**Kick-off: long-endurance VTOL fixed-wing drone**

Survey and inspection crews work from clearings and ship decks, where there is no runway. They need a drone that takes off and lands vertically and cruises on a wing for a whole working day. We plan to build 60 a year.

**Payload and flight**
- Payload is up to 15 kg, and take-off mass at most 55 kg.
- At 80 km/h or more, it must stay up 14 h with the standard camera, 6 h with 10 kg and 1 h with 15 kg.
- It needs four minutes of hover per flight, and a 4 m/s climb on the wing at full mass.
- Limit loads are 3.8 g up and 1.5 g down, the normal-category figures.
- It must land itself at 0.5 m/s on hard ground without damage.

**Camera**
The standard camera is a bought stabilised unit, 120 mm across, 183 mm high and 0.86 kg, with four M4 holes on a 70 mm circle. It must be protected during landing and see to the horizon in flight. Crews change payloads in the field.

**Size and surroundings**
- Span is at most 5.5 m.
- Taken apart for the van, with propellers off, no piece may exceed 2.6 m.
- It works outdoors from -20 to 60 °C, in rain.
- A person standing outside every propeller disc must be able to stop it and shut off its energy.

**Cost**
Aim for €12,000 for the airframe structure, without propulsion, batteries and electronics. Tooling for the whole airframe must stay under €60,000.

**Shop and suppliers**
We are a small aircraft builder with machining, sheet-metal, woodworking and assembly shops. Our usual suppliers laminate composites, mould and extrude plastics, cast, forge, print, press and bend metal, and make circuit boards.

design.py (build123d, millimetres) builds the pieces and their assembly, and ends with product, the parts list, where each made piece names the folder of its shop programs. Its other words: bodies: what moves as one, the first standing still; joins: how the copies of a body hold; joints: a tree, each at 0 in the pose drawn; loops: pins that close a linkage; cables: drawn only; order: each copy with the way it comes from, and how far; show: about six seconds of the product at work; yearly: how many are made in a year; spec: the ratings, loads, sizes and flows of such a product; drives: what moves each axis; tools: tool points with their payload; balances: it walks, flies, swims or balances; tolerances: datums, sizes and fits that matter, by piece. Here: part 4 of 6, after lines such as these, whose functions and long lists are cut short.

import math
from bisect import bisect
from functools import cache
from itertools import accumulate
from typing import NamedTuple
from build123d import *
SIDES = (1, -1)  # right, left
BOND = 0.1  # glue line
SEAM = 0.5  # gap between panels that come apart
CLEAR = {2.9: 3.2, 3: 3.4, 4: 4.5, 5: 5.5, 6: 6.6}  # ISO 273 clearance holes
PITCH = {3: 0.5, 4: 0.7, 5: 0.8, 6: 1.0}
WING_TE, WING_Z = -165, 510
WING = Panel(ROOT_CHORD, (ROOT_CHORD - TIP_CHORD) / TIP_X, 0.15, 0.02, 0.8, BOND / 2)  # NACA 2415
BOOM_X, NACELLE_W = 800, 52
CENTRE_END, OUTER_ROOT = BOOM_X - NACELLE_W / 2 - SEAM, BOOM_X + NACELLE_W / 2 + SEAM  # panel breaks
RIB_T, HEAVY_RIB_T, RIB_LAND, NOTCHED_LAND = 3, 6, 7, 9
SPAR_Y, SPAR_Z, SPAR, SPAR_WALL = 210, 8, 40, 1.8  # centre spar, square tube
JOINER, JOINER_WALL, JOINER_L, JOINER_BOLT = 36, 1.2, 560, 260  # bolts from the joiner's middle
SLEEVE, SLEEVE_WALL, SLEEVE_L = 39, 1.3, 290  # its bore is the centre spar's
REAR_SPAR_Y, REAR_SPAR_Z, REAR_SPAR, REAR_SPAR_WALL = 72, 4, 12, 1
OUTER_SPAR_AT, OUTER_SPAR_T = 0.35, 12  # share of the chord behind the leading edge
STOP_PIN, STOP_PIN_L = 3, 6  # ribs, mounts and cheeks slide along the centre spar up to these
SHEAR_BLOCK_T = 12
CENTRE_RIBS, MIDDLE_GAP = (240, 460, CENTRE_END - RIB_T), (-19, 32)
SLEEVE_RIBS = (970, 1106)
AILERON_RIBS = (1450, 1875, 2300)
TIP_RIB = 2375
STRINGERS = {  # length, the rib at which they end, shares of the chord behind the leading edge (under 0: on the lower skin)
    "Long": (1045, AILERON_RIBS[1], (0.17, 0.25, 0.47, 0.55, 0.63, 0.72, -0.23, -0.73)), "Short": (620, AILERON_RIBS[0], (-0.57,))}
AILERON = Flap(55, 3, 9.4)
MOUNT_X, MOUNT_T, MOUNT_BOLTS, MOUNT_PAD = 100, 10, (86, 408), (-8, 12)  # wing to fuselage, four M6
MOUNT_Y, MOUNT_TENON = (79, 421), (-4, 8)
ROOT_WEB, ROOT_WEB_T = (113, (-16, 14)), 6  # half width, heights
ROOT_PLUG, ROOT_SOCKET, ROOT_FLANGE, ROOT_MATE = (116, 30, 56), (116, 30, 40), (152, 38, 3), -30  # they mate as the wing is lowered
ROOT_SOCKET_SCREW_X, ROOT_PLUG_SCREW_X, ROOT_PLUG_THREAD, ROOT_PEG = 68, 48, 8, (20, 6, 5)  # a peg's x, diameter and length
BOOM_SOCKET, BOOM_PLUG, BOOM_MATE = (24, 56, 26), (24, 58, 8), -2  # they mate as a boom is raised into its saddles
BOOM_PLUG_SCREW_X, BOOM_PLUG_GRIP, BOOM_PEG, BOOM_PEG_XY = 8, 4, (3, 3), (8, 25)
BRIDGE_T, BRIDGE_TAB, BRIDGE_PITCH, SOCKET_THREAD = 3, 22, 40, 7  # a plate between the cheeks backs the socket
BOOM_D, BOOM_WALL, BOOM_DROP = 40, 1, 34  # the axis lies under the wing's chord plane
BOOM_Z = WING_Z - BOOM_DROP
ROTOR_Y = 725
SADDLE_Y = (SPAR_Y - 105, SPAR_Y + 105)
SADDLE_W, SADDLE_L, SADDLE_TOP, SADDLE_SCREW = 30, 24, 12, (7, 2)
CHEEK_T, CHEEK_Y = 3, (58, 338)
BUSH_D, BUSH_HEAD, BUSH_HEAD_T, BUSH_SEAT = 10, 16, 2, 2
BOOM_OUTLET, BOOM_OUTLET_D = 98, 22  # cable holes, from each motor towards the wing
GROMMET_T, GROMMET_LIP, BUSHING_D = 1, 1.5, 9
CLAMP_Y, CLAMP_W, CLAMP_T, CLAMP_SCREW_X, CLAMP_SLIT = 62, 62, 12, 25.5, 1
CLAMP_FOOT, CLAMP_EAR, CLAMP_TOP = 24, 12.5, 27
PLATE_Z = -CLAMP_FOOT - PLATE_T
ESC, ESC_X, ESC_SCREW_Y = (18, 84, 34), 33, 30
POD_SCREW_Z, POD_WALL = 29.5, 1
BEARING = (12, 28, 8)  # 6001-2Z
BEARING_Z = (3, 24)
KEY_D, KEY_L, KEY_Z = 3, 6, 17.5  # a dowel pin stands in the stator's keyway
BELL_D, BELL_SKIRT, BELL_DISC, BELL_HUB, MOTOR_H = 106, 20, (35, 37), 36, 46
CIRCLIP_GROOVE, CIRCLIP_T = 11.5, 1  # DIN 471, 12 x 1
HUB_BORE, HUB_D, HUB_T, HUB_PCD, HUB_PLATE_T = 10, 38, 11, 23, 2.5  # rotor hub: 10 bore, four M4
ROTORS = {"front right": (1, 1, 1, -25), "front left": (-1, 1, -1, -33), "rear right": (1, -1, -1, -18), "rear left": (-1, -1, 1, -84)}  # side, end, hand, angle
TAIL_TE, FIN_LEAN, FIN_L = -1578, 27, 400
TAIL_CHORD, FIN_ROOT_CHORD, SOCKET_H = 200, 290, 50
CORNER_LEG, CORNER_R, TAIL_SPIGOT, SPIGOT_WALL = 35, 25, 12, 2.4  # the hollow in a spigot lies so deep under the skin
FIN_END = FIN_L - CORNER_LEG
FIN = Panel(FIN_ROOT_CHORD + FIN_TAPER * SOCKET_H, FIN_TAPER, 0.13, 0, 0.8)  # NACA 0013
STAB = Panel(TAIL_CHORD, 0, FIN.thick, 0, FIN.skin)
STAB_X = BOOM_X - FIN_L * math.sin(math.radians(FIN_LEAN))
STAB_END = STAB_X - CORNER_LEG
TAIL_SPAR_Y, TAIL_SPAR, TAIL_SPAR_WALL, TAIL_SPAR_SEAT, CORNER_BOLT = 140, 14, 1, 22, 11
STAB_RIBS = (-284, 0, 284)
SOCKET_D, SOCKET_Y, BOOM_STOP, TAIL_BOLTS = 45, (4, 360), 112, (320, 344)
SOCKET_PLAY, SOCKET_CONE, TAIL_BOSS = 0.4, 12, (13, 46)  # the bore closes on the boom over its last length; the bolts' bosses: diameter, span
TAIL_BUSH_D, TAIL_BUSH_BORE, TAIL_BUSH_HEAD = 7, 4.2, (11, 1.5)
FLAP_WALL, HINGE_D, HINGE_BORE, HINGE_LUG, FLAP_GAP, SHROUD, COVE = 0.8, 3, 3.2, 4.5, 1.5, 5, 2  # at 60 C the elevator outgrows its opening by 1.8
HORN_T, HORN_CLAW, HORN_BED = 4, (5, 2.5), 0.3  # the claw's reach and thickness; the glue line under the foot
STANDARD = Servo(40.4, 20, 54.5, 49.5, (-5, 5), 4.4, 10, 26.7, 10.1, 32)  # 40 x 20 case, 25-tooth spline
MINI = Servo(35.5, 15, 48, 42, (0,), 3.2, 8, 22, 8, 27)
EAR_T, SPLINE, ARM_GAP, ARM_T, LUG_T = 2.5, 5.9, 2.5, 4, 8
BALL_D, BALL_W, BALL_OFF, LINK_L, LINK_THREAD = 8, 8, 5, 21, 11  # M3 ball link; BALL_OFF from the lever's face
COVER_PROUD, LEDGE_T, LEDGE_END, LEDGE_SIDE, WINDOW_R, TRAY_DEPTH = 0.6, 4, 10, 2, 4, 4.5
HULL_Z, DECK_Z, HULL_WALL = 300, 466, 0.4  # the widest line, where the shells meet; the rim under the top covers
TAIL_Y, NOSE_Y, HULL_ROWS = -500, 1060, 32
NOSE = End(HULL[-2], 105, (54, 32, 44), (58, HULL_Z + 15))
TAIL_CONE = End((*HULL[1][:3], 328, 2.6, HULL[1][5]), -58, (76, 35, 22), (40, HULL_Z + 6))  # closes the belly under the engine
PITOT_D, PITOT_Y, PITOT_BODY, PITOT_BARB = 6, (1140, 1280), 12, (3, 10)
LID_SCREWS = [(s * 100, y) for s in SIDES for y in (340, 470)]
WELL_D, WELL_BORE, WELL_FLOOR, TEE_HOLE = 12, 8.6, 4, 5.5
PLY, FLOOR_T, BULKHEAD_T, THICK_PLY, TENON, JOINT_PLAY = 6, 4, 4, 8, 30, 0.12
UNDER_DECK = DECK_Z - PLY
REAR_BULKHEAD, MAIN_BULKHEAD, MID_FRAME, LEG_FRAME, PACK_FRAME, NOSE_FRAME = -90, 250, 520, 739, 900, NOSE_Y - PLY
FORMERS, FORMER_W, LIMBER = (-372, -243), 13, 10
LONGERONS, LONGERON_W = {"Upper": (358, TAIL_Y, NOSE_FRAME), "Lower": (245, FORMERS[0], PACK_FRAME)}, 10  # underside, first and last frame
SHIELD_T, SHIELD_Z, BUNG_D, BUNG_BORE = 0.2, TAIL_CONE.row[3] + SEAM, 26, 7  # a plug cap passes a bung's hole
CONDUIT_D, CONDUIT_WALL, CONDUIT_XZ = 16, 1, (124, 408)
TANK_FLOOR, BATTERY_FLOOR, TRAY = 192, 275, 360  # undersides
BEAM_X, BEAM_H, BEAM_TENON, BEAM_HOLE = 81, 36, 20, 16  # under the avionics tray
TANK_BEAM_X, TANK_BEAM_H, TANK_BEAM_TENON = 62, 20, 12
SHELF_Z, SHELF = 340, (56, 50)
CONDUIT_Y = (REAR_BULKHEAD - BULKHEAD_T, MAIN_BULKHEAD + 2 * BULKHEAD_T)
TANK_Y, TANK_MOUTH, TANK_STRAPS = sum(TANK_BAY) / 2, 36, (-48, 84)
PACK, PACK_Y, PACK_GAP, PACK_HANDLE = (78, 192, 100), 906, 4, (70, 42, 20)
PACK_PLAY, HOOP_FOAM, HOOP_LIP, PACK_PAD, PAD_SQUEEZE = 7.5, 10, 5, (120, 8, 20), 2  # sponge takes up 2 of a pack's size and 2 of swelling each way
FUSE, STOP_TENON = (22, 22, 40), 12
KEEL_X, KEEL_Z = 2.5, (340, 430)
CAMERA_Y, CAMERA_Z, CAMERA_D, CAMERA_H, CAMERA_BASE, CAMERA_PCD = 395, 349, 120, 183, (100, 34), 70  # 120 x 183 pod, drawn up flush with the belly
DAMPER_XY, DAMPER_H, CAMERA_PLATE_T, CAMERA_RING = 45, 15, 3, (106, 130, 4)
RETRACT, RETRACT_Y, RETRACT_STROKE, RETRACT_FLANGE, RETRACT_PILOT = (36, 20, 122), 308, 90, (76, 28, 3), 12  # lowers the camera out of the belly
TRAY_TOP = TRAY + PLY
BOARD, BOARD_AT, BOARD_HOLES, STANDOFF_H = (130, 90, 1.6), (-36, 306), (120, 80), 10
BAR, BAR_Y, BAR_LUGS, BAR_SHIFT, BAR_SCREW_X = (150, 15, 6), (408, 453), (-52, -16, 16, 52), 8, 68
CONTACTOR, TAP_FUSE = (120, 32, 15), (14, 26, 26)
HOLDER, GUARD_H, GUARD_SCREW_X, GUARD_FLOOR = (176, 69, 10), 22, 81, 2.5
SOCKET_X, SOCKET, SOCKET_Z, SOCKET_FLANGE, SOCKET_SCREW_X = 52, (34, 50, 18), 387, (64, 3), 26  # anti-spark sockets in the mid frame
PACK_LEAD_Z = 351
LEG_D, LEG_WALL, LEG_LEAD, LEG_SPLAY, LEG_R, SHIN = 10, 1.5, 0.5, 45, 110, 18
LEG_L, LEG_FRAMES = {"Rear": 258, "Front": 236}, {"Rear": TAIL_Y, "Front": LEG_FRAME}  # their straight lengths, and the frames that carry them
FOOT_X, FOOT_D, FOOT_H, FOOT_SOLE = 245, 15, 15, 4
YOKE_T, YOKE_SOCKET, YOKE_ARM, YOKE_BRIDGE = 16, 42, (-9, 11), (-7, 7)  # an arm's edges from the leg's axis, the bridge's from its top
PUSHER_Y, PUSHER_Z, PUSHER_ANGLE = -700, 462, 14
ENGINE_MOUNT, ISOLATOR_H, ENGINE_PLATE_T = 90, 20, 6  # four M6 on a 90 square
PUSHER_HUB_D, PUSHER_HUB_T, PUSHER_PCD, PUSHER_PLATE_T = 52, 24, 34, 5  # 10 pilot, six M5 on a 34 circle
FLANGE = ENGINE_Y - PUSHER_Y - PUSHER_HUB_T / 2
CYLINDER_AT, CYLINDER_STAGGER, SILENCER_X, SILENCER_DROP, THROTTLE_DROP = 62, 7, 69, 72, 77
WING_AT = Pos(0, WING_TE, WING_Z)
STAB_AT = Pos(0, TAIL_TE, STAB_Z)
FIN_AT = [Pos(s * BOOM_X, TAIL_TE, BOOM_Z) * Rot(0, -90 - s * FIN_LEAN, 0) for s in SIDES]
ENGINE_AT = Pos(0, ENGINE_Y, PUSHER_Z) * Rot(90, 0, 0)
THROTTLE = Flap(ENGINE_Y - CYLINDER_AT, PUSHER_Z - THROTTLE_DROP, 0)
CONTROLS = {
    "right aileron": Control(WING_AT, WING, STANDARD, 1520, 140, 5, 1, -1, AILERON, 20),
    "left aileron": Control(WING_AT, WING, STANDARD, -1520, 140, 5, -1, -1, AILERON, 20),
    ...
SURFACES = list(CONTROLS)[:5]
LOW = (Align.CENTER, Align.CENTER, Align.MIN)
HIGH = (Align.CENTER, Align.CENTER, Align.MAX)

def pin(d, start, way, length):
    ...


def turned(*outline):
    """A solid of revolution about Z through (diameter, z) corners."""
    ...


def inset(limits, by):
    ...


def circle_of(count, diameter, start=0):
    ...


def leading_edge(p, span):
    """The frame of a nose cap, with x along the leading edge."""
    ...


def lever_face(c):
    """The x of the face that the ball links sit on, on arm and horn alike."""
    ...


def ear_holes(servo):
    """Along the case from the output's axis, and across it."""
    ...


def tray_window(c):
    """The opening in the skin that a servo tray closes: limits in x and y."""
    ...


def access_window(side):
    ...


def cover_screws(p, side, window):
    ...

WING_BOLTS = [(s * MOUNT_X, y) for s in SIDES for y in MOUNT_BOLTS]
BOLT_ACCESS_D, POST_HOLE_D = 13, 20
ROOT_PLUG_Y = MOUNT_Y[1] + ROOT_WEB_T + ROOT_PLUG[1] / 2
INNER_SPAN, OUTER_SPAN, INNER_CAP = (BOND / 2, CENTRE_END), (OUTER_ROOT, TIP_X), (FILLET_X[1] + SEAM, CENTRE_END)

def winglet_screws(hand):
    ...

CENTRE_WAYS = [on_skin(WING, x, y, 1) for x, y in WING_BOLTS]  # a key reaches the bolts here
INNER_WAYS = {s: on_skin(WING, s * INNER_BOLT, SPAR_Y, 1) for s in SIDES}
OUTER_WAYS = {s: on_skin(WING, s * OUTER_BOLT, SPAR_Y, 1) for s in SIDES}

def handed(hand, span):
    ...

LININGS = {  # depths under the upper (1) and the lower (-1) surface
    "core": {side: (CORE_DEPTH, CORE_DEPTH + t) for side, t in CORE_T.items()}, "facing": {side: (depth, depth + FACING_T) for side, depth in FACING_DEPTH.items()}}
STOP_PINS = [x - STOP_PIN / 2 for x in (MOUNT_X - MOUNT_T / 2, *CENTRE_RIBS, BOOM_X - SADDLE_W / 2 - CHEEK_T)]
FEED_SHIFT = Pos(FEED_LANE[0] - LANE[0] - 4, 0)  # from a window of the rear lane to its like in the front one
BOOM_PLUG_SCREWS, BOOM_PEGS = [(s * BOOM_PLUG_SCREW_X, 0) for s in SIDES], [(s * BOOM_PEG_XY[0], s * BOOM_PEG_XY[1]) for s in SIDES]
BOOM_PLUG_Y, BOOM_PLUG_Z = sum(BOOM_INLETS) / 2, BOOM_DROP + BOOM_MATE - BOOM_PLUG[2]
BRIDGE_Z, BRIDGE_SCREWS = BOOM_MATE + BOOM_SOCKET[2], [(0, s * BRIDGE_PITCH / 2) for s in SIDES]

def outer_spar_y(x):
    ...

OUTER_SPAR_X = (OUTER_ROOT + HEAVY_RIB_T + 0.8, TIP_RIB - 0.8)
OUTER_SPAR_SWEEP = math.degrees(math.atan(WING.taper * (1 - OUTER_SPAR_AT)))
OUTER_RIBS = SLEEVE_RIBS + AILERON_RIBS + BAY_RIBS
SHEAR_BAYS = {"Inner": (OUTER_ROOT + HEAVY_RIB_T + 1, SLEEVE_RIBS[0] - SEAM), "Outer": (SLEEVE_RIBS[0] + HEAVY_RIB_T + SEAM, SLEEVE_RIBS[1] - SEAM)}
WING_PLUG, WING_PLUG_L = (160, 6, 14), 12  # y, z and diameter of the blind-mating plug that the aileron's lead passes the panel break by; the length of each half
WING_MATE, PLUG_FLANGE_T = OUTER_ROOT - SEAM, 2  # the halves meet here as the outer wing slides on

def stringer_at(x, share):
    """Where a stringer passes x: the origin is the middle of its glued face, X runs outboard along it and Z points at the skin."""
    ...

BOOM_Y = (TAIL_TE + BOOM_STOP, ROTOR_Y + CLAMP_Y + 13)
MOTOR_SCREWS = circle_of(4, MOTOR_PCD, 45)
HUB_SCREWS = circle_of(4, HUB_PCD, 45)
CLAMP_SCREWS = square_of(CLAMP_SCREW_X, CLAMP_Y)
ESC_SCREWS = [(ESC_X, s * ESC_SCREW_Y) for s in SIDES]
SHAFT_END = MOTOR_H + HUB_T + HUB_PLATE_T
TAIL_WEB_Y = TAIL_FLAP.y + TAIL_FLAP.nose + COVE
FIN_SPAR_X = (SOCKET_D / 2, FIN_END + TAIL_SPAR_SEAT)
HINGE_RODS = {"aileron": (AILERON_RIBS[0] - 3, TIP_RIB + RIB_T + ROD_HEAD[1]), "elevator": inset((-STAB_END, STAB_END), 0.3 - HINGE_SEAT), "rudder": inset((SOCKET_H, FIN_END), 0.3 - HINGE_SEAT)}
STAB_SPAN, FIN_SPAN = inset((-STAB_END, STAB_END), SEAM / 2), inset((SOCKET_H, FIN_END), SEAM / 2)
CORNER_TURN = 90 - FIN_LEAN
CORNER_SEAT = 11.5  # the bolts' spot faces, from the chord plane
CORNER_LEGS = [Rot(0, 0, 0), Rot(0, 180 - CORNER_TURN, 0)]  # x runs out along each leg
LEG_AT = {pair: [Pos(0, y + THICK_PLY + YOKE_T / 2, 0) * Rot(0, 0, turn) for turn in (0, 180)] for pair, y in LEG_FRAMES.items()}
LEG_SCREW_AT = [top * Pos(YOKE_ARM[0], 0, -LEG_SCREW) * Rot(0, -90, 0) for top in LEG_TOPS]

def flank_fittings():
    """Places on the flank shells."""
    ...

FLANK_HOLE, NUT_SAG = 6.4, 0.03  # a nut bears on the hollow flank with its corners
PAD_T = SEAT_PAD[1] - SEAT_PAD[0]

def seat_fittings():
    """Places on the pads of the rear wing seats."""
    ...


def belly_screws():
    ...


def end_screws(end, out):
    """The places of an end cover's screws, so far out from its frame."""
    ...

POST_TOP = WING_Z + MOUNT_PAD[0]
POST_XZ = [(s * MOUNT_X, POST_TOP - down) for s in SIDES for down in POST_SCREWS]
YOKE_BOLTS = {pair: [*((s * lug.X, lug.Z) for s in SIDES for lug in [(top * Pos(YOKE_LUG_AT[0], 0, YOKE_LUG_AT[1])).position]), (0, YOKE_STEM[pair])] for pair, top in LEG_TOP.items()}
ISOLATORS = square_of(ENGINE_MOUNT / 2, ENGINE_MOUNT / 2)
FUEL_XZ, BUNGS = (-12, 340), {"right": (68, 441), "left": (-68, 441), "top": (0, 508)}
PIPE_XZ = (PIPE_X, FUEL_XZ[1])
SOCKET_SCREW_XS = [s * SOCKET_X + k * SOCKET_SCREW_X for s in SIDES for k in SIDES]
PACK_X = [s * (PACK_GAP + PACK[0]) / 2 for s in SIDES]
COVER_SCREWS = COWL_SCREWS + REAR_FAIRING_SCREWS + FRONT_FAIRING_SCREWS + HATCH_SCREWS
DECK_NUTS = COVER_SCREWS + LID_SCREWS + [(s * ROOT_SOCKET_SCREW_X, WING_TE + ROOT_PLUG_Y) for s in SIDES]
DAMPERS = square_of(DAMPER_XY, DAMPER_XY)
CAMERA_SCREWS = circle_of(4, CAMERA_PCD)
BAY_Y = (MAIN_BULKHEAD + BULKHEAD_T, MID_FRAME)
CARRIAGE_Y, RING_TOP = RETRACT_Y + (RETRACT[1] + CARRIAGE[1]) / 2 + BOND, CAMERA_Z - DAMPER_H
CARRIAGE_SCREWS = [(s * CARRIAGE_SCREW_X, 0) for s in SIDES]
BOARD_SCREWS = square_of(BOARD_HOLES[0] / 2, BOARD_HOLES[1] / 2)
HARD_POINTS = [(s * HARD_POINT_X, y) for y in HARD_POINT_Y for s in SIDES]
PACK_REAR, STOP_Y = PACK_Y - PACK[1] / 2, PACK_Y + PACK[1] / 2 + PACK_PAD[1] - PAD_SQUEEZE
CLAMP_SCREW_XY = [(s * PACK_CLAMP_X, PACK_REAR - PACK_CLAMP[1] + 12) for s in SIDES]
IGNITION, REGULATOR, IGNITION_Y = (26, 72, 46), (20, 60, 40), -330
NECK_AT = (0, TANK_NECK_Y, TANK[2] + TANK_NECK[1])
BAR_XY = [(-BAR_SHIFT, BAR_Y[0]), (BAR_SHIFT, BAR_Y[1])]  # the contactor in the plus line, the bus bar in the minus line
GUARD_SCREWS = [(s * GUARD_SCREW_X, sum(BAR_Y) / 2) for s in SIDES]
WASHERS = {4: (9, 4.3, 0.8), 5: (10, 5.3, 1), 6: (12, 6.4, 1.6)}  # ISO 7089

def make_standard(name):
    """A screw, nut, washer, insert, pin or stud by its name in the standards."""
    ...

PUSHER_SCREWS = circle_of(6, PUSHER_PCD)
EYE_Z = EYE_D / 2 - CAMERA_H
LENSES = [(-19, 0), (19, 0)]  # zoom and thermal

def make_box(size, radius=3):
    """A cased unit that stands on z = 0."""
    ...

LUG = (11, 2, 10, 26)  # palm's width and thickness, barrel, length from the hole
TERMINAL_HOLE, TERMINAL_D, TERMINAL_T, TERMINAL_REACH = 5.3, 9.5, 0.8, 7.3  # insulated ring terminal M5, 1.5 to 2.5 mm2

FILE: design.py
def make_blind_grommet():
    """Closes a key's way through the skin, whose outside is z = 0."""
    d, inside = BOLT_ACCESS_D, -WING.skin
    with BuildPart() as grommet:
        add(turned((0, 0), (d - 2, 0), (d - 2, inside - 1), (d, inside - 1), (d + 1.5, inside), (d, inside), (d, 0), (d + 4, 0), (d + 2, 1), (0, 1)))
    return grommet.part


def make_grommet(hole):
    """Seated in the boom's wall, with a lip on each side; the origin is on the boom's axis."""
    outer, inner = BOOM_D / 2, BOOM_D / 2 - BOOM_WALL
    along = lambda r: pin(2 * r, (0, -hole, 0), (0, 1, 0), 2 * hole)
    groove = along(outer) - along(inner) - pin(hole, (0, 0, 0), (0, 0, 1), BOOM_D)
    with BuildPart() as grommet:
        Cylinder(hole / 2 + GROMMET_LIP, BOOM_D, align=LOW)
        add(along(outer + GROMMET_T), mode=Mode.INTERSECT)
        add([along(inner - GROMMET_T), groove], mode=Mode.SUBTRACT)
        Cylinder(hole / 2 - GROMMET_T, BOOM_D, align=LOW, mode=Mode.SUBTRACT)
    return grommet.part


def make_foot():
    with BuildPart() as foot:
        add(turned((0, 0), (FOOT_D - 6, 0), (FOOT_D, 3), (FOOT_D, FOOT_H - 6), (LEG_D + 2.5, FOOT_H), (LEG_D - 0.4, FOOT_H), (LEG_D - 0.4, FOOT_SOLE), (0, FOOT_SOLE)))
    return foot.part


def make_pitot():
    """Total pressure at its tip, static pressure at a ring of holes behind it; Z points forward from its shoulder."""
    length = PITOT_Y[1] - PITOT_Y[0]
    with BuildPart() as probe:
        add(turned((0, -PITOT_BODY), (PITOT_BODY, -PITOT_BODY), (PITOT_BODY, 0), (PITOT_D, 0), (PITOT_D, length - 8), (3, length), (2, length), (2, length - 20), (0, length - 20)))
        add([pin(PITOT_BARB[0], (s * PITOT_BARB[0], 0, -PITOT_BODY), (0, 0, -1), PITOT_BARB[1]) for s in SIDES])
        add([pin(1, (x, y, length - 40), (x, y, 0), PITOT_D) for x, y in circle_of(4, PITOT_D - 2)], mode=Mode.SUBTRACT)
    return probe.part


AIRSPEED, AIRSPEED_PORTS = (24, 20, 30), (5, 25)  # its two barbs: x, z


def make_airspeed_sensor():
    with BuildPart() as sensor:
        add(make_box(AIRSPEED))
        add([pin(PITOT_BARB[0], (s * AIRSPEED_PORTS[0], AIRSPEED[1] / 2, AIRSPEED_PORTS[1]), (0, 1, 0), PITOT_BARB[1]) for s in SIDES])
    return sensor.part


def make_contactor():
    """The packs' lugs go on its outer terminals, the wing's on the inner ones; their faces are z = 0."""
    with BuildPart() as contactor:
        Box(*BAR, align=HIGH)
        with Locations((0, (CONTACTOR[1] - BAR[1]) / 2)):
            Box(*CONTACTOR, align=HIGH)
        with Locations(*[(x, 0) for x in BAR_LUGS]):
            Hole(2.5, 9)  # M5
        with Locations(*[(s * BAR_SCREW_X, 0) for s in SIDES]):
            Hole(CLEAR[3] / 2)
    return contactor.part


ROOT_SOCKET_SCREWS = [(s * ROOT_SOCKET_SCREW_X, 0) for s in SIDES]
ROOT_PLUG_BACK = [(s * ROOT_PLUG_SCREW_X, -ROOT_PLUG[1] / 2, -ROOT_MATE) for s in SIDES]


def make_root_socket():
    """Its flange lies on z = 0."""
    with BuildPart() as socket:
        with Locations((0, 0, WING_Z + ROOT_MATE - DECK_Z - ROOT_SOCKET[2])):
            add(make_box(ROOT_SOCKET))
        add(make_box(ROOT_FLANGE))
        with Locations(*ROOT_SOCKET_SCREWS):
            Hole(CLEAR[4] / 2)
    return socket.part


def make_root_plug():
    with BuildPart() as plug:
        add(make_box(ROOT_PLUG))
        for s, (x, y, z) in zip(SIDES, ROOT_PLUG_BACK):
            add(pin(ROOT_PEG[1], (s * ROOT_PEG[0], y, z), (0, -1, 0), ROOT_PEG[2]))
            add(pin(4, (x, y, z), (0, 1, 0), ROOT_PLUG_THREAD), mode=Mode.SUBTRACT)  # M4
    return plug.part


def make_boom_plug():
    with BuildPart() as plug:
        add(make_box(BOOM_PLUG))
        with Locations(*spots(BOOM_PLUG_SCREWS, BOOM_PLUG[2])):
            CounterBoreHole(CLEAR[3] / 2, 3.1, BOOM_PLUG[2] - BOOM_PLUG_GRIP)
        with Locations(*BOOM_PEGS):
            Cylinder(BOOM_PEG[0] / 2, BOOM_PEG[1], align=HIGH)
    return plug.part


def make_arming_plug():
    """The back of its flange is the origin. The plug that pulls out is drawn as one block with its socket"""
    with BuildPart() as socket:
        Box(*SOCKET)
        Box(SOCKET_FLANGE[0], SOCKET_FLANGE[1], SOCKET[2], align=(Align.CENTER, Align.MIN, Align.CENTER))
        add([pin(CLEAR[4], (s * SOCKET_SCREW_X, 0, 0), (0, 1, 0), SOCKET_FLANGE[1]) for s in SIDES], mode=Mode.SUBTRACT)
    return socket.part


def make_boom_socket():
    with BuildPart() as socket:
        add(make_box(BOOM_SOCKET))
        with Locations(*spots(BRIDGE_SCREWS, BOOM_SOCKET[2])):
            Hole(1.5, SOCKET_THREAD)  # M3
    return socket.part


# ---------------------------------------------------------------- Where each copy lies

def facing(at, way, x_dir=None):
    return Plane(at, x_dir=x_dir, z_dir=way).location


def rib_places(x, t=RIB_T):
    return [WING_AT * Plane.YZ.offset(x if s > 0 else -x - t).location for s in SIDES]


def spanwise(frame, x, y, z=0):
    """Right, then left, with X pointing outboard."""
    return [frame * Pos(s * x, y, z) * Rot(0, 0, 90 - 90 * s) for s in SIDES]


def on_edge(places, t):
    """Stands flat pieces up, about their middle plane."""
    return [at * Rot(90, 0, 0) * Pos(0, 0, -t / 2) for at in places]


def across(y, t):
    return [Plane.XZ.offset(-y - t).location]


def within(frames, *places):
    return [frame * at for frame in frames for at in places]


def spots(points, z=0, turn=Rot(0, 0, 0)):
    return [Pos(x, y, z) * turn for x, y in points]


OVER = Rot(180, 0, 0)
STAND = Rot(90, 0, 0)
HANDS = {1: "right", -1: "left"}
BOOM_AT = [Pos(s * BOOM_X, 0, BOOM_Z) for s in SIDES]
POD_AT = [Pos(s * BOOM_X, end * ROTOR_Y, BOOM_Z) for s, end, *_ in ROTORS.values()]
PLATE_AT = within(POD_AT, Pos(0, 0, PLATE_Z))
MOTOR_AT = within(PLATE_AT, OVER)
BELL_AT = [at * Rot(0, 0, -row[3]) for at, row in zip(MOTOR_AT, ROTORS.values())]
ROTOR_AT = within(BELL_AT, Pos(0, 0, MOTOR_H + HUB_T / 2) * OVER)
CRANK_AT = ENGINE_AT * Rot(0, 0, PUSHER_ANGLE)
SADDLE_AT = within(BOOM_AT, *[Pos(0, WING_TE + y, 0) for y in SADDLE_Y])
MOUNT_AT = rib_places(MOUNT_X - MOUNT_T / 2, MOUNT_T)
CHEEK_AT = [WING_AT * Plane.YZ.offset(s * BOOM_X + x).location for s in SIDES for x in (-SADDLE_W / 2 - CHEEK_T, SADDLE_W / 2)]
BRIDGE_AT = [WING_AT * Pos(s * BOOM_X, BOOM_PLUG_Y, BRIDGE_Z) for s in SIDES]
CORNER_AT = [STAB_AT * Pos(STAB_X, 0, 0) * Rot(0, CORNER_TURN, 0), STAB_AT * Pos(-STAB_X, 0, 0)]
CORNER_BOLT_AT = within(CORNER_AT, *[leg * Pos(CORNER_LEG - CORNER_BOLT, TAIL_SPAR_Y, 0) * turn for leg, turn in zip(CORNER_LEGS, (Rot(0, 0, 0), OVER))])
TAIL_BOLT_AT = within(BOOM_AT, *[Pos(0, TAIL_TE + y, TAIL_BOSS[1] / 2) for y in TAIL_BOLTS])
TANK_AT = Pos(0, TANK_Y, TANK_FLOOR + FLOOR_T)
SEAT_NUT_AT = within(seat_fittings().values(), Pos(0, 0, -PAD_T) * OVER)
CAMERA_AT, RETRACT_AT, CARRIAGE_AT = Pos(0, CAMERA_Y, CAMERA_Z), Pos(0, RETRACT_Y, TRAY), Pos(0, CARRIAGE_Y, RING_TOP)
EYE_AT = CAMERA_AT * Pos(0, 0, EYE_Z)
BAR_TOP = TRAY_TOP + HOLDER[2] + BAR[2]
LUG_AT = [Pos(x0 + x, y, BAR_TOP) * Rot(0, 0, 180 * (abs(x) < 30)) for x0, y in BAR_XY for x in BAR_LUGS]
TAPPED_LUGS = (0, 4)  # the power board's ring terminals lie on these
TERMINAL_AT = [LUG_AT[k] * Pos(0, 0, LUG[1]) * Rot(0, 0, -90) for k in TAPPED_LUGS]
BOARD_Z = TRAY_TOP + STANDOFF_H
CONTROLLER, CONTROLLER_XY = (46, 84, 26), (64, 306)
RADIO, BACKUP, SIDE_UNIT_XY = (28, 90, 20), (28, 104, 22), (105, 455)
LANE_Z = 6
GNSS_Y, AIRSPEED_Y = NOSE_Y + 26, NOSE_FRAME - AIRSPEED[1] / 2
FLOOR_TOP = BATTERY_FLOOR + PLY
FIREWALL_T = SHIELD_T + THICK_PLY
FIREWALL_AT = across(TAIL_Y - SHIELD_T, FIREWALL_T)
YOKE_BOLT_AT = [facing((x, y, z), (0, -1, 0)) for pair, y in LEG_FRAMES.items() for x, z in YOKE_BOLTS[pair]]
ROOT_SOCKET_AT, ROOT_PLUG_AT = Pos(0, WING_TE + ROOT_PLUG_Y, DECK_Z), WING_AT * Pos(0, ROOT_PLUG_Y, ROOT_MATE)
ROOT_SCREW_AT = [ROOT_PLUG_AT * facing((x, y - ROOT_WEB_T, z), (0, -1, 0)) for x, y, z in ROOT_PLUG_BACK]
BOOM_PLUG_AT = within(BOOM_AT, Pos(0, WING_TE + BOOM_PLUG_Y, BOOM_PLUG_Z))
POST_SCREW_AT = [facing((x, y, z), (0, way, 0)) for y, way in ((REAR_BULKHEAD, -1), (BAY_Y[0], 1)) for x, z in POST_XZ]
COVERS = {f"{HANDS[s]} access": (WING_AT, WING, -1, access_window(s)) for s in SIDES} | {name: (c.frame, c.panel, c.side, tray_window(c)) for name, c in CONTROLS.items() if c.panel}
BIG, SMALL = ([c for c in CONTROLS.values() if c.servo == size] for size in (STANDARD, MINI))


def servo_at(c, x_dir=(0, 1, 0)):
    return c.frame * facing((c.x, c.y, c.z), (c.hand, 0, 0), x_dir)


def link_ends(c):
    """At the arm's ball and at the horn's: z along the ball's bore, x towards the other end."""
    a, b = (Vector(lever_face(c) + c.hand * BALL_OFF, y, z + c.side * c.servo.arm) for y, z in ((c.y, c.z), c.flap[:2]))
    return [c.frame * facing(a, (c.hand, 0, 0), b - a), c.frame * facing(b, (c.hand, 0, 0), a - b)]


def rod_at(name, length):
    a, b = (end.position for end in link_ends(CONTROLS[name]))
    return facing((a + b) / 2, a - b) * Pos(0, 0, length / 2)


def hinge_at(name, x=0):
    c = CONTROLS[name]
    return c.frame * Pos(x, c.flap.y, c.flap.z)


def horn_at(name):
    c = CONTROLS[name]
    return hinge_at(name) * facing((lever_face(c) + (c.side - c.hand) * HORN_T / 2, 0, 0), (-c.side, 0, 0), (0, 1, 0))


COVE_WEBS = [(AILERON_RIBS[k] + RIB_T, AILERON_RIBS[k + 1]) for k in (0, 1)]
STAB_WEB, FIN_WEB = (RIB_T / 2, STAB_RIBS[2] - RIB_T / 2), inset((SOCKET_H, FIN_END), TAIL_SPIGOT + 1)
NOTHING = [Pos()]

PLACES = {
    # Fuselage
    "Belly shell": NOTHING, "Right flank shell": NOTHING, "Left flank shell": NOTHING, "Engine cowl": NOTHING,
    "Rear wing fairing": NOTHING, "Front wing fairing": NOTHING, "Hatch": NOTHING, "Nose cover": NOTHING, "Tail cone": NOTHING,
    "Belly frame": NOTHING, "Belly hatch": NOTHING, "Belly insert": within(belly_screws(), Pos(0, 0, -COVER_PROUD - HULL_WALL - BOND)), "Belly screw": belly_screws(),
    "Floor beam": [Plane.YZ.offset(s * BEAM_X - PLY / 2).location for s in SIDES], "Nose shelf": [Pos(0, 0, SHELF_Z)],
    "Heat shield": across(TAIL_Y - SHIELD_T, SHIELD_T), "Firewall bung": within(FIREWALL_AT, *spots(BUNGS.values())), "Throttle grommet": FIREWALL_AT,
    "Conduit": [Pos(CONDUIT_XZ[0], CONDUIT_Y[0], CONDUIT_XZ[1]) * Rot(0, 0, 90)], "Hose grommet": within(across(REAR_BULKHEAD, BULKHEAD_T) + across(FORMERS[1], BULKHEAD_T), Pos(PIPE_XZ)),
    "Rear former": across(FORMERS[0], BULKHEAD_T), "Front former": across(FORMERS[1], BULKHEAD_T),
    **{f"{level} longeron": [Pos(0, 0, z), Pos(0, 0, z + RIB_T) * Rot(0, 180, 0)] for level, (z, *_) in LONGERONS.items()},
    **{f"{HANDS[s].capitalize()} {end} wing seat": NOTHING for s in SIDES for end in ("rear", "front")},
    "Tank beam": [Plane.YZ.offset(s * TANK_BEAM_X - PLY / 2).location for s in SIDES], "Pack frame": across(PACK_FRAME, PLY),
    "Firewall": across(TAIL_Y, THICK_PLY), "Rear bulkhead": across(REAR_BULKHEAD, BULKHEAD_T), "Main bulkhead": across(MAIN_BULKHEAD, BULKHEAD_T),
    "Mid frame": across(MID_FRAME, PLY), "Leg frame": across(LEG_FRAME, THICK_PLY), "Nose frame": across(NOSE_FRAME, PLY),
    "Deck plate": [Pos(0, 0, UNDER_DECK)], "Tank floor": [Pos(0, 0, TANK_FLOOR)],
    "Avionics tray": [Pos(0, 0, TRAY)], "Battery floor": [Pos(0, 0, BATTERY_FLOOR)], "Pack stop": [Pos(0, STOP_Y + PLY, FLOOR_TOP) * STAND],
    "Keel": [Plane.YZ.offset(KEEL_X).location], "Avionics lid": [Pos(0, 0, DECK_Z)], "Lid screw": spots(LID_SCREWS, DECK_Z + WELL_FLOOR),
    "Lid seal": [Pos(0, 0, UNDER_DECK)], "Hatch coaming": [Pos(0, 0, UNDER_DECK)],
    "Wing post": spots([(x, WING_TE + y) for y in MOUNT_BOLTS for x in (MOUNT_X, -MOUNT_X)], POST_TOP),
    "Post washer": POST_SCREW_AT, "Post screw": within(POST_SCREW_AT, Pos(0, 0, WASHERS[5][2])),
    "Floor tee nut": spots(HARD_POINTS, TRAY_TOP) + spots(CLAMP_SCREW_XY, BATTERY_FLOOR, OVER), "Tee nut": spots(DECK_NUTS, UNDER_DECK, OVER),
    "Frame tee nut": within(end_screws(NOSE, -PLY) + end_screws(TAIL_CONE, -THICK_PLY), OVER) + [facing((x, MID_FRAME, SOCKET_Z), (0, -1, 0)) for x in SOCKET_SCREW_XS],
    "Cover screw": spots(COVER_SCREWS, DECK_Z + WELL_FLOOR) + end_screws(NOSE, WELL_FLOOR) + end_screws(TAIL_CONE, WELL_FLOOR),
    "Pitot tube": [facing((0, PITOT_Y[0], HULL_Z), (0, 1, 0), (1, 0, 0))],
    **{f"{pair} leg": at for pair, at in LEG_AT.items()}, "Foot": within(LEG_AT["Rear"] + LEG_AT["Front"], Pos(FOOT_X, 0, 0)), "Leg screw": LEG_SCREW_AT,
    **{f"{pair} leg yoke": across(y + THICK_PLY, YOKE_T) for pair, y in LEG_FRAMES.items()},
    "Yoke washer": YOKE_BOLT_AT, "Yoke bolt": within(YOKE_BOLT_AT, Pos(0, 0, WASHERS[5][2])),
    # Fuel and engine
    "Fuel tank": [TANK_AT], "Tank stopper": [TANK_AT * Pos(NECK_AT)], "Tank strap": [Pos(0, TANK_Y + y, TANK_FLOOR) * STAND for y in TANK_STRAPS],
    "Fuel tap": [seat_fittings()["tap"]], "Tap nut": SEAT_NUT_AT[:1], "Filler valve": [seat_fittings()["filler"]], "Vent nipple": [seat_fittings()["vent"]],
    "Fuel pipe": [Pos(0, 0, FUEL_XZ[1])], "Pipe grommet": within(FIREWALL_AT, Pos(FUEL_XZ)),
    "Engine isolator": within([ENGINE_AT], *spots(ISOLATORS, -ISOLATOR_H)), "Engine screw": within([ENGINE_AT], *spots(ISOLATORS, ENGINE_PLATE_T)),
    "Isolator washer": within([ENGINE_AT], *spots(ISOLATORS, -ISOLATOR_H - FIREWALL_T, OVER)),
    "Isolator nut": within([ENGINE_AT], *spots(ISOLATORS, -ISOLATOR_H - FIREWALL_T - WASHERS[6][2], OVER)),
    "Engine crankcase": [ENGINE_AT], "Generator": [ENGINE_AT * OVER], "Engine crankshaft": [CRANK_AT], "Carburettor": [ENGINE_AT * Pos(0, 0, CYLINDER_AT)],
    "Engine cylinder": [ENGINE_AT * Pos(0, 0, CYLINDER_AT + s * CYLINDER_STAGGER) * Rot(0, 90 - 90 * s, 0) for s in SIDES],
    "Spark plug cap": [ENGINE_AT * Pos(0, 0, CYLINDER_AT + s * CYLINDER_STAGGER) * Rot(0, 0, 90 - 90 * s) for s in SIDES],
    "Silencer": [ENGINE_AT * Pos(s * SILENCER_X, 0, CYLINDER_AT) for s in SIDES],
    "Throttle lever": [facing((CONTROLS["throttle"].x, THROTTLE.y, THROTTLE.z), (1, 0, 0), (0, 0, -1))],
    "Ignition unit": [Pos(KEEL_X - IGNITION[0] / 2, IGNITION_Y, 370)], "Regulator": [Pos(KEEL_X + PLY + REGULATOR[0] / 2, IGNITION_Y, 370)],
    "Pusher propeller": [CRANK_AT * Pos(0, 0, FLANGE + PUSHER_HUB_T / 2) * OVER], "Pusher plate": [CRANK_AT * Pos(0, 0, FLANGE + PUSHER_HUB_T)],

    "Pusher screw": within([CRANK_AT], *spots(PUSHER_SCREWS, FLANGE + PUSHER_HUB_T + PUSHER_PLATE_T)),
    # Electrics and payload
    "Lift battery": [Pos(x, PACK_Y, FLOOR_TOP) for x in PACK_X], "Hoop lining": across(PACK_FRAME, PLY), "Pack pad": [Pos(0, STOP_Y - PACK_PAD[1] / 2, FLOOR_TOP + 10)],
    "Pack clamp": [Pos(0, 0, FLOOR_TOP)], "Pack clamp washer": spots(CLAMP_SCREW_XY, FLOOR_TOP + WELL_FLOOR), "Pack clamp screw": spots(CLAMP_SCREW_XY, FLOOR_TOP + WELL_FLOOR + WASHERS[4][2]),
    "Pack fuse": [Pos(at.position.X, PACK_Y - (PACK[1] + FUSE[1]) / 2, PACK_LEAD_Z - FUSE[2] / 2) for at in LUG_AT[3::-3]],
    "Arming plug": [Pos(s * SOCKET_X, MID_FRAME + PLY, SOCKET_Z) for s in SIDES],
    "Arming plug screw": [facing((x, MID_FRAME + PLY + SOCKET_FLANGE[1], SOCKET_Z), (0, 1, 0)) for x in SOCKET_SCREW_XS],
    "Bus bar holder": [Pos(0, 0, TRAY_TOP)], "Contactor": spots(BAR_XY[:1], BAR_TOP), "Bus bar": spots(BAR_XY[1:], BAR_TOP - BAR[2]),
    "Tap fuse": [Pos(LUG_AT[0].position.X, 371, TRAY_TOP)], "Root socket": [ROOT_SOCKET_AT], "Root socket screw": within([ROOT_SOCKET_AT], *spots(ROOT_SOCKET_SCREWS, ROOT_FLANGE[2])),
    "Bus bar screw": spots([(x + s * BAR_SCREW_X, y) for x, y in BAR_XY for s in SIDES], BAR_TOP), "Cable lug": LUG_AT,
    "Ring terminal": TERMINAL_AT, "Terminal sleeve": TERMINAL_AT, "Lug screw": [at * Pos(0, 0, LUG[1] + TERMINAL_T * (k in TAPPED_LUGS)) for k, at in enumerate(LUG_AT)],
    "Bus bar guard": [Pos(0, 0, TRAY_TOP + HOLDER[2])], "Guard screw": spots(GUARD_SCREWS, TRAY_TOP + HOLDER[2] + GUARD_FLOOR),
    "Power board": [Pos(*BOARD_AT, BOARD_Z)], "Board standoff": within([Pos(BOARD_AT)], *spots(BOARD_SCREWS, TRAY_TOP)),
    "Board screw": within([Pos(BOARD_AT)], *spots(BOARD_SCREWS, BOARD_Z + BOARD[2])), "Standoff screw": within([Pos(BOARD_AT)], *spots(BOARD_SCREWS, TRAY, OVER)),
    "Flight controller": [Pos(*CONTROLLER_XY, TRAY_TOP)], "Radio": [Pos(-SIDE_UNIT_XY[0], SIDE_UNIT_XY[1], TRAY_TOP)], "Backup battery": [Pos(*SIDE_UNIT_XY, TRAY_TOP)],
    "Satellite receiver": [Pos(0, GNSS_Y, SHELF_Z + FLOOR_T)], "Airspeed sensor": [Pos(0, AIRSPEED_Y, FLOOR_TOP)],
    "Aerial": [flank_fittings()["aerial"]], "Status light": [flank_fittings()["status light"]],
    "Backup switch": [flank_fittings()["backup switch"]], "Stop switch": [flank_fittings()["stop switch"]],
    "Panel nut": within(flank_fittings().values(), Pos(0, 0, -HULL_WALL - NUT_SAG) * OVER) + SEAT_NUT_AT[1:],
    "Camera retract": [RETRACT_AT], "Retract screw": spots(HARD_POINTS[:2], TRAY - RETRACT_FLANGE[2], OVER), "Retract carriage": [CARRIAGE_AT],
    "Camera ring": [Pos(0, CAMERA_Y, RING_TOP - CAMERA_RING[2])], "Carriage screw": within([CARRIAGE_AT], *spots(CARRIAGE_SCREWS, -CAMERA_RING[2], OVER)),
    "Camera plate": [CAMERA_AT], "Camera damper": within([CAMERA_AT], *spots(DAMPERS, -DAMPER_H)),
    "Damper nut": within([CAMERA_AT], *spots(DAMPERS, CAMERA_PLATE_T), *spots(DAMPERS, -DAMPER_H - CAMERA_RING[2], OVER)),
    "Camera screw": within([CAMERA_AT], *spots(CAMERA_SCREWS, CAMERA_PLATE_T)),
    "Camera base": [CAMERA_AT], "Camera yoke": [CAMERA_AT], "Camera eye": [EYE_AT], "Camera window": [EYE_AT * facing((x, 37, z), (0, 1, 0)) for x, z in LENSES],
    # Centre wing
    "Middle rib": rib_places(-HEAVY_RIB_T / 2, HEAVY_RIB_T)[:1], "Centre spar": [WING_AT * Pos(0, SPAR_Y, SPAR_Z)],
    "Rear spar": [WING_AT * Pos(SEAM - OUTER_ROOT, REAR_SPAR_Y, REAR_SPAR_Z)],
    **{f"Centre rib {letter}": rib_places(x) for letter, x in zip("ABC", CENTRE_RIBS)},
    **{f"{HANDS[s].capitalize()} {part}": [WING_AT] for s in SIDES for part in ("root fillet", "inner upper skin", "inner lower skin")},
    **{f"{HANDS[s].capitalize()} inner {face} {layer}": [WING_AT] for s in SIDES for face in ("upper", "lower") for layer in LININGS}, "Seam strap": [WING_AT],
    **{f"{HANDS[s].capitalize()} {part}": [WING_AT * leading_edge(WING, handed(s, span))] for s in SIDES for part, span in (("inner nose cap", INNER_CAP), ("nose cap", OUTER_SPAN))},
    "Stop pin": [WING_AT * facing((s * x, SPAR_Y - SPAR / 2 + SPAR_WALL, SPAR_Z), (0, -1, 0)) for s in SIDES for x in STOP_PINS],
    "Wing mount": MOUNT_AT, "Mount grommet": within(MOUNT_AT, Pos(), FEED_SHIFT), "Wing bolt": within([WING_AT], *spots(WING_BOLTS, MOUNT_PAD[1])),
    "Root web": within([WING_AT], *across(MOUNT_Y[1], ROOT_WEB_T)), "Root plug": [ROOT_PLUG_AT],
    "Root plug washer": ROOT_SCREW_AT, "Root plug screw": within(ROOT_SCREW_AT, Pos(0, 0, WASHERS[4][2])),
    "Saddle cheek": CHEEK_AT, "Cheek grommet": within(CHEEK_AT[::3], Pos(), FEED_SHIFT),
    "Blind grommet": within([WING_AT], *CENTRE_WAYS, *INNER_WAYS.values(), *OUTER_WAYS.values()),
    "Boom saddle": within(SADDLE_AT, STAND),
    "Saddle screw": within(SADDLE_AT, *[facing((a * (SADDLE_W / 2 + CHEEK_T), y, BOOM_DROP + SADDLE_SCREW[1]), (a, 0, 0)) for a in SIDES for y in (-SADDLE_SCREW[0], SADDLE_SCREW[0])]),
    "Nacelle nose": [WING_AT * Pos(s * BOOM_X, 0, 0) for s in SIDES], "Nacelle tail": [WING_AT * Pos(s * BOOM_X, 0, 0) for s in SIDES],
    "Socket bridge": BRIDGE_AT, "Boom socket": within(BRIDGE_AT, Pos(0, 0, -BOOM_SOCKET[2])), "Socket screw": within(BRIDGE_AT, *spots(BRIDGE_SCREWS, BRIDGE_T)),
    **{f"{name.capitalize()} frame": [cover[0]] for name, cover in COVERS.items()},
    **{f"{name.capitalize()} {'tray' if name in CONTROLS else 'cover'}": [cover[0]] for name, cover in COVERS.items()},
    "Panel screw": [frame * at for frame, *cover in COVERS.values() for at in cover_screws(*cover)],
    "Panel insert": [frame * at * Pos(0, 0, -COVER_PROUD - cover[0].skin - BOND) for frame, *cover in COVERS.values() for at in cover_screws(*cover)],
    # Outer wings
    **{f"{bay} shear block": [WING_AT * Pos(0, 0, SPAR_Z + level * (SLEEVE / 2 - 0.5 - SHEAR_BLOCK_T / 2)) * Rot(0, 90 - 90 * s, 0) * Pos(0, 0, -SHEAR_BLOCK_T / 2) for s in SIDES for level in (-1, 1)]
       for bay in SHEAR_BAYS},
    **{f"{HANDS[s].capitalize()} {face} skin": [WING_AT] for s in SIDES for face in ("upper", "lower")},
    "Wing joiner": spanwise(WING_AT, OUTER_ROOT, SPAR_Y, SPAR_Z + (SPAR - JOINER) / 2 - SPAR_WALL),
    "Joiner nut": within(spanwise(WING_AT, OUTER_ROOT, SPAR_Y, SPAR_Z + SPAR / 2), *[Pos(x, 0, -SPAR_WALL - JOINER_WALL) for x in (-JOINER_BOLT, JOINER_BOLT)]),
    "Joiner bolt": within(spanwise(WING_AT, OUTER_ROOT, SPAR_Y, SPAR_Z), Pos(-JOINER_BOLT, 0, SPAR / 2), Pos(JOINER_BOLT, 0, SLEEVE / 2)),
    "Joiner sleeve": spanwise(WING_AT, OUTER_ROOT, SPAR_Y, SPAR_Z), "Root rib": rib_places(OUTER_ROOT, HEAVY_RIB_T), "Tip rib": rib_places(TIP_RIB),
    "Incidence dowel": [WING_AT * facing((s * (OUTER_ROOT + HEAVY_RIB_T), REAR_SPAR_Y, REAR_SPAR_Z), (-s, 0, 0)) for s in SIDES],
    "Wing plug": [WING_AT * facing((s * WING_MATE, *WING_PLUG[:2]), (way * s, 0, 0)) for s in SIDES for way in SIDES],  # outer half, inner half
    "Wing plug seat": [WING_AT * facing((s * (BOOM_X + SADDLE_W / 2), *WING_PLUG[:2]), (s, 0, 0), (0, 1, 0)) for s in SIDES],
    "Outer spar": on_edge([at * Rot(0, 0, -s * OUTER_SPAR_SWEEP) for s, at in zip(SIDES, spanwise(WING_AT, OUTER_SPAR_X[0], outer_spar_y(OUTER_SPAR_X[0])))], OUTER_SPAR_T),
    **{f"Nose rib {letter}": rib_places(x) for letter, x in zip("ABCDEFG", OUTER_RIBS)},
    **{f"Rear rib {letter}": rib_places(x, HEAVY_RIB_T if x in SLEEVE_RIBS else RIB_T) for letter, x in zip("ABCDEFG", OUTER_RIBS)},
    **{f"{kind} stringer": [WING_AT * stringer_at(s * (last + RIB_T), share) for s in SIDES for share in shares] for kind, (_, last, shares) in STRINGERS.items()},
    **{f"{which} aileron web": on_edge(spanwise(WING_AT, 0, AILERON.y + AILERON.nose + COVE + RIB_T / 2), RIB_T) for which in ("Inner", "Outer")},
    "Aileron": [hinge_at("right aileron"), hinge_at("left aileron") * Rot(0, 180, 0)], "Aileron horn": [horn_at(name) for name in SURFACES[:2]],
    "Aileron hinge rod": spanwise(WING_AT, HINGE_RODS["aileron"][0], *AILERON[:2]),
    "Right winglet": [WING_AT], "Left winglet": [WING_AT], "Winglet screw": [WING_AT * at for s in SIDES for at in winglet_screws(s)],
    # Booms and lift units
    "Boom doubler": BOOM_AT, "Inlet seat": within(BOOM_AT, Pos(0, WING_TE + BOOM_PLUG_Y, 0)), "Boom plug": BOOM_PLUG_AT,
    "Boom plug insert": within(BOOM_PLUG_AT, *spots(BOOM_PLUG_SCREWS)), "Boom plug screw": within(BOOM_PLUG_AT, *spots(BOOM_PLUG_SCREWS, BOOM_PLUG_GRIP)),
    "Outlet grommet": within(BOOM_AT, *[Pos(0, end * (ROTOR_Y - BOOM_OUTLET), 0) * Rot(0, 90, 0) for end in SIDES]),
    "Boom": BOOM_AT, "Boom bush": within(SADDLE_AT, Pos(0, 0, -BOOM_D / 2)), "Boom bolt": within(SADDLE_AT, Pos(0, 0, -BOOM_D / 2 - BUSH_HEAD_T) * OVER),
    "Motor plate": PLATE_AT, "Phase grommet": PLATE_AT, "Clamp screw": within(POD_AT, *spots(CLAMP_SCREWS, PLATE_Z, OVER)),
    "Clamp foot": within(POD_AT, *[Pos(0, s * CLAMP_Y, 0) * STAND for s in SIDES]), "Clamp cap": within(POD_AT, *[Pos(0, s * CLAMP_Y, 0) * STAND for s in SIDES]),
    "Motor controller": within(POD_AT, Pos(ESC_X, 0, -CLAMP_FOOT)), "Controller screw": within(POD_AT, *spots(ESC_SCREWS, PLATE_Z, OVER)),
    "Front pod": POD_AT[:2], "Rear pod": POD_AT[2:], "Pod screw": within(POD_AT, *[Pos(0, s * CLAMP_Y, POD_SCREW_Z) for s in SIDES]),
    "Motor base": MOTOR_AT, "Stator core": MOTOR_AT, "Stator windings": MOTOR_AT, "Motor screw": within(POD_AT, *spots(MOTOR_SCREWS, -CLAMP_FOOT)),
    "Bearing outer ring": within(MOTOR_AT, *[Pos(0, 0, z) for z in BEARING_Z]), "Bearing inner ring": within(MOTOR_AT, *[Pos(0, 0, z) for z in BEARING_Z]),
    "Bearing spacer": within(MOTOR_AT, Pos(0, 0, BEARING_Z[0] + BEARING[2])), "Shaft circlip": within(BELL_AT, Pos(0, 0, BEARING_Z[0] - CIRCLIP_T)),
    "Stator key": within(MOTOR_AT, facing((BEARING[1] / 2 + BOND, 0, KEY_Z), (1, 0, 0))), "Motor shaft": BELL_AT, "Motor bell": BELL_AT, "Magnet ring": BELL_AT,
    **{f"{name.capitalize()} propeller": [at] for name, at in zip(ROTORS, ROTOR_AT)},
    "Hub plate": within(BELL_AT, Pos(0, 0, MOTOR_H + HUB_T)), "Hub screw": within(BELL_AT, *spots(HUB_SCREWS, SHAFT_END)),
    # Tail
    "Stabiliser upper skin": [STAB_AT], "Stabiliser lower skin": [STAB_AT], "Stabiliser spar": [STAB_AT * Pos(-STAB_END - TAIL_SPAR_SEAT, TAIL_SPAR_Y, 0)],
    "Stabiliser nose cap": [STAB_AT * leading_edge(STAB, STAB_SPAN)], "Fin nose cap": [at * leading_edge(FIN, FIN_SPAN) for at in FIN_AT],
    "Stabiliser rib": [STAB_AT * Plane.YZ.offset(x - RIB_T / 2).location for x in STAB_RIBS],
    "Stabiliser web": on_edge([at for x in STAB_RIBS[1:] for at in spanwise(STAB_AT, x, TAIL_WEB_Y + RIB_T / 2)], RIB_T),
    "Elevator": [hinge_at("elevator")], "Elevator hinge rod": [hinge_at("elevator", HINGE_RODS["elevator"][0])], "Tail horn": [horn_at(name) for name in SURFACES[2:]],
    **{f"{HANDS[s].capitalize()} fin {face} skin": [at] for s, at in zip(SIDES, FIN_AT) for face in ("inner", "outer")},
    "Fin spar": within(FIN_AT, Pos(FIN_SPAR_X[0], TAIL_SPAR_Y, 0)), "Fin web": on_edge(within(FIN_AT, Pos(0, TAIL_WEB_Y + RIB_T / 2, 0)), RIB_T),
    "Rudder": [hinge_at(name) for name in SURFACES[3:]], "Rudder hinge rod": [hinge_at(name, HINGE_RODS["rudder"][0]) for name in SURFACES[3:]],
    "Right tail socket": FIN_AT[:1], "Left tail socket": FIN_AT[1:], "Boom cap": within(FIN_AT, Pos(0, SOCKET_Y[0], 0) * STAND), "Tail corner": CORNER_AT,
    "Corner bolt": within(CORNER_BOLT_AT, Pos(0, 0, CORNER_SEAT)), "Corner nut": within(CORNER_BOLT_AT, Pos(0, 0, -CORNER_SEAT) * OVER),
    "Tail bush": within(TAIL_BOLT_AT, OVER), "Tail bolt": within(TAIL_BOLT_AT, Pos(0, 0, TAIL_BUSH_HEAD[1])),
    "Tail washer": within(TAIL_BOLT_AT, Pos(0, 0, -TAIL_BOSS[1]) * OVER), "Tail nut": within(TAIL_BOLT_AT, Pos(0, 0, -TAIL_BOSS[1] - WASHERS[4][2]) * OVER),
    "Plug seat": within(BOOM_AT, facing((0, BOOM_Y[0], 0), (0, 1, 0))), "Tail plug": within(BOOM_AT, *[facing((0, BOOM_Y[0], 0), (0, way, 0)) for way in SIDES]),
    # Servos and pushrods
    "Servo": [servo_at(c) for c in BIG], "Servo arm": [servo_at(c, (0, 0, c.side)) for c in BIG],
    "Tail servo": [servo_at(c) for c in SMALL], "Tail servo arm": [servo_at(c, (0, 0, c.side)) for c in SMALL],
    "Servo screw": [servo_at(c) * at for c in BIG for at in spots(ear_holes(c.servo), EAR_T)], "Tail servo screw": [servo_at(c) * at for c in SMALL for at in spots(ear_holes(c.servo), EAR_T)],
    "Link eye": [at for c in CONTROLS.values() for at in link_ends(c)], "Link ball": [at for c in CONTROLS.values() for at in link_ends(c)],
    "Link screw": [at * Pos(0, 0, BALL_W - BALL_OFF) for c in CONTROLS.values() for at in link_ends(c)],
    "Link nut": [at * facing((LINK_L, 0, 0), (1, 0, 0), (0, 1, 0)) for c in CONTROLS.values() for at in link_ends(c)],
    "Aileron pushrod": [rod_at(name, 60) for name in SURFACES[:2]], "Tail pushrod": [rod_at(name, 40) for name in SURFACES[2:]], "Throttle pushrod": [rod_at("throttle", 120)],
}

STANDARD_PARTS = {
    "Cover screw": "ISO7380 M4x12", "Belly insert": "INSERT M3x4", "Belly screw": "ISO7380 M3x6", "Tap nut": "ISO4035 M12x1", "Leg screw": "ISO4762 M3x20",
    "Yoke bolt": "ISO7380 M5x20", "Yoke washer": "ISO7089 M5", "Post screw": "ISO7380 M5x16", "Post washer": "ISO7089 M5",
    "Lid screw": "ISO7380 M4x12", "Pack clamp screw": "ISO4762 M4x12", "Pack clamp washer": "ISO7089 M4", "Stop pin": f"ISO2338 {STOP_PIN}x{STOP_PIN_L}",
    "Engine screw": "ISO4762 M6x12", "Isolator washer": "ISO7089 M6", "Isolator nut": "ISO10511 M6", "Pusher screw": "ISO4762 M5x40",
    "Bus bar screw": "TAPPING 2.9x13", "Guard screw": "TAPPING 2.9x9.5", "Lug screw": "ISO4762 M5x8", "Board screw": "ISO7380 M3x6", "Standoff screw": "ISO7380 M3x10",
    "Arming plug screw": "ISO7380 M4x10", "Root socket screw": "ISO7380 M4x10", "Root plug screw": "ISO7380 M4x12", "Root plug washer": "ISO7089 M4",
    "Boom plug insert": "INSERT M3x4", "Boom plug screw": "ISO7380 M3x8", "Retract screw": "ISO7380 M4x10", "Carriage screw": "ISO7380 M4x10",
    "Damper nut": "ISO10511 M4", "Camera screw": "ISO7380 M4x10", "Wing bolt": "ISO4762 M6x35", "Saddle screw": "ISO7380 M4x10", "Socket screw": "ISO7380 M3x8",
    "Panel insert": "INSERT M3x4", "Panel screw": "ISO7380 M3x6", "Joiner bolt": "ISO7380 M6x12", "Winglet screw": "TAPPING 2.9x9.5", "Boom bolt": "ISO7380 M6x60",
    "Clamp screw": "ISO4762 M4x40", "Controller screw": "ISO7380 M3x8", "Pod screw": "ISO7380 M4x12", "Motor screw": "ISO7380 M4x10", "Hub screw": "ISO4762 M4x25",
    "Stator key": f"ISO2338 {KEY_D}x{KEY_L}", "Corner bolt": "ISO7380 M3x30", "Corner nut": "ISO10511 M3", "Tail bolt": "ISO4762 M4x55", "Tail washer": "ISO7089 M4", "Tail nut": "ISO10511 M4",
    "Servo screw": "TAPPING 2.9x9.5", "Tail servo screw": "TAPPING 2.9x9.5", "Link screw": "ISO4762 M3x12", "Link nut": "ISO4035 M3",
    "Aileron pushrod": "ROD M3x60", "Tail pushrod": "ROD M3x40", "Throttle pushrod": "ROD M3x120"}
LOCKED = {  # bought with a nylon locking patch, which does the plastics no harm and bears being undone in the field
    "Cover screw", "Belly screw", "Engine screw", "Pusher screw", "Lug screw", "Board screw", "Standoff screw", "Camera screw", "Wing bolt", "Saddle screw",
    "Panel screw", "Joiner bolt", "Boom bolt", "Clamp screw", "Controller screw", "Pod screw", "Motor screw", "Hub screw", "Link screw",
    "Leg screw", "Yoke bolt", "Post screw", "Lid screw", "Pack clamp screw", "Socket screw",
    "Arming plug screw", "Root socket screw", "Root plug screw", "Boom plug screw", "Retract screw", "Carriage screw"}


def called(name):
    return f"{name}, thread lock" if name in LOCKED else name


def copies(name, piece=None):
    piece = piece or make_standard(STANDARD_PARTS[name])
    return [at * piece for at in PLACES[name]]


# ---------------------------------------------------------------- Product

PALE, SHADE, BLACK, DARK, BRIGHT = "#c4c8ca paint", "#70777c paint", "#121514 paint", "black aluminium", "aluminium"
UNPAINTED, WOOD = "white plastic", "beech"
SHEET, PROFILE, NYLON, PLYWOOD, FOAM = "PC", "PC", "PA12", "plywood", "foam"
ALLOY, STRONG_ALLOY, SOFT_ALLOY, LEG_STEEL = "aluminium 6061-T6", "aluminium 7075-T6", "aluminium 5052-H32", "alloy steel 42CrMo4"
ENGINE = "petrol motor: two-stroke opposed twin engine 120 cc, 8.5 kW, 11.6 N m at 7000 rpm, with carburettor, silencers, Hall pickup and 150 W generator"
MOTOR = "frameless brushless outrunner motor 102 x 24, stator 92 x 20 with 36 slots and rotor with 42 magnets, 140 KV, 44.4 V, 3 kW and 5.5 kW peak, sensorless"
CAMERA = "two-axis camera gimbal 120 x 183, 12 V 10 W, 30x zoom and thermal, direct motors 0.2 N m with encoders and slip ring"
RETRACT_UNIT = "linear actuator, guided lead-screw slide 36 x 20, stroke 90, 12 V 6 W, 60 N, self-locking, with potentiometer, limit switches, cable chain and plugs for its leads"
BIG_SERVO = "digital servo 40 x 20, 6 to 8.4 V, 3.2 N m, steel gears, with potentiometer and arm"
SMALL_SERVO = "digital servo 35.5 x 15, 6 to 8.4 V, 2.4 N m, steel gears, with potentiometer and arm"
TERMINAL = "crimp ring terminal M5, blue, 1.5-2.5 mm2"
LINK = "aluminium ball link M3, ball with collar"


def made(name, material, finish):
    entry = {"folder": name.lower().replace(" ", "_"), "material": material, "finish": finish}
    return entry | ({"threads": TAPPED[name]} if name in TAPPED else {})


def bought(name, material, finish, grams, threads=()):
    return {"bought": name, "material": material, "finish": finish, "grams": grams} | ({"threads": threads} if threads else {})


def thread(d, start, end, male=False, pitch=None):
    return {"male": male, "d": d, "pitch": pitch or PITCH[d], "from": list(start), "to": list(end)}


def arm_thread(servo):
    return [thread(3, (servo.arm, 0, servo.up + ARM_GAP + ARM_T), (servo.arm, 0, servo.up + ARM_GAP))]
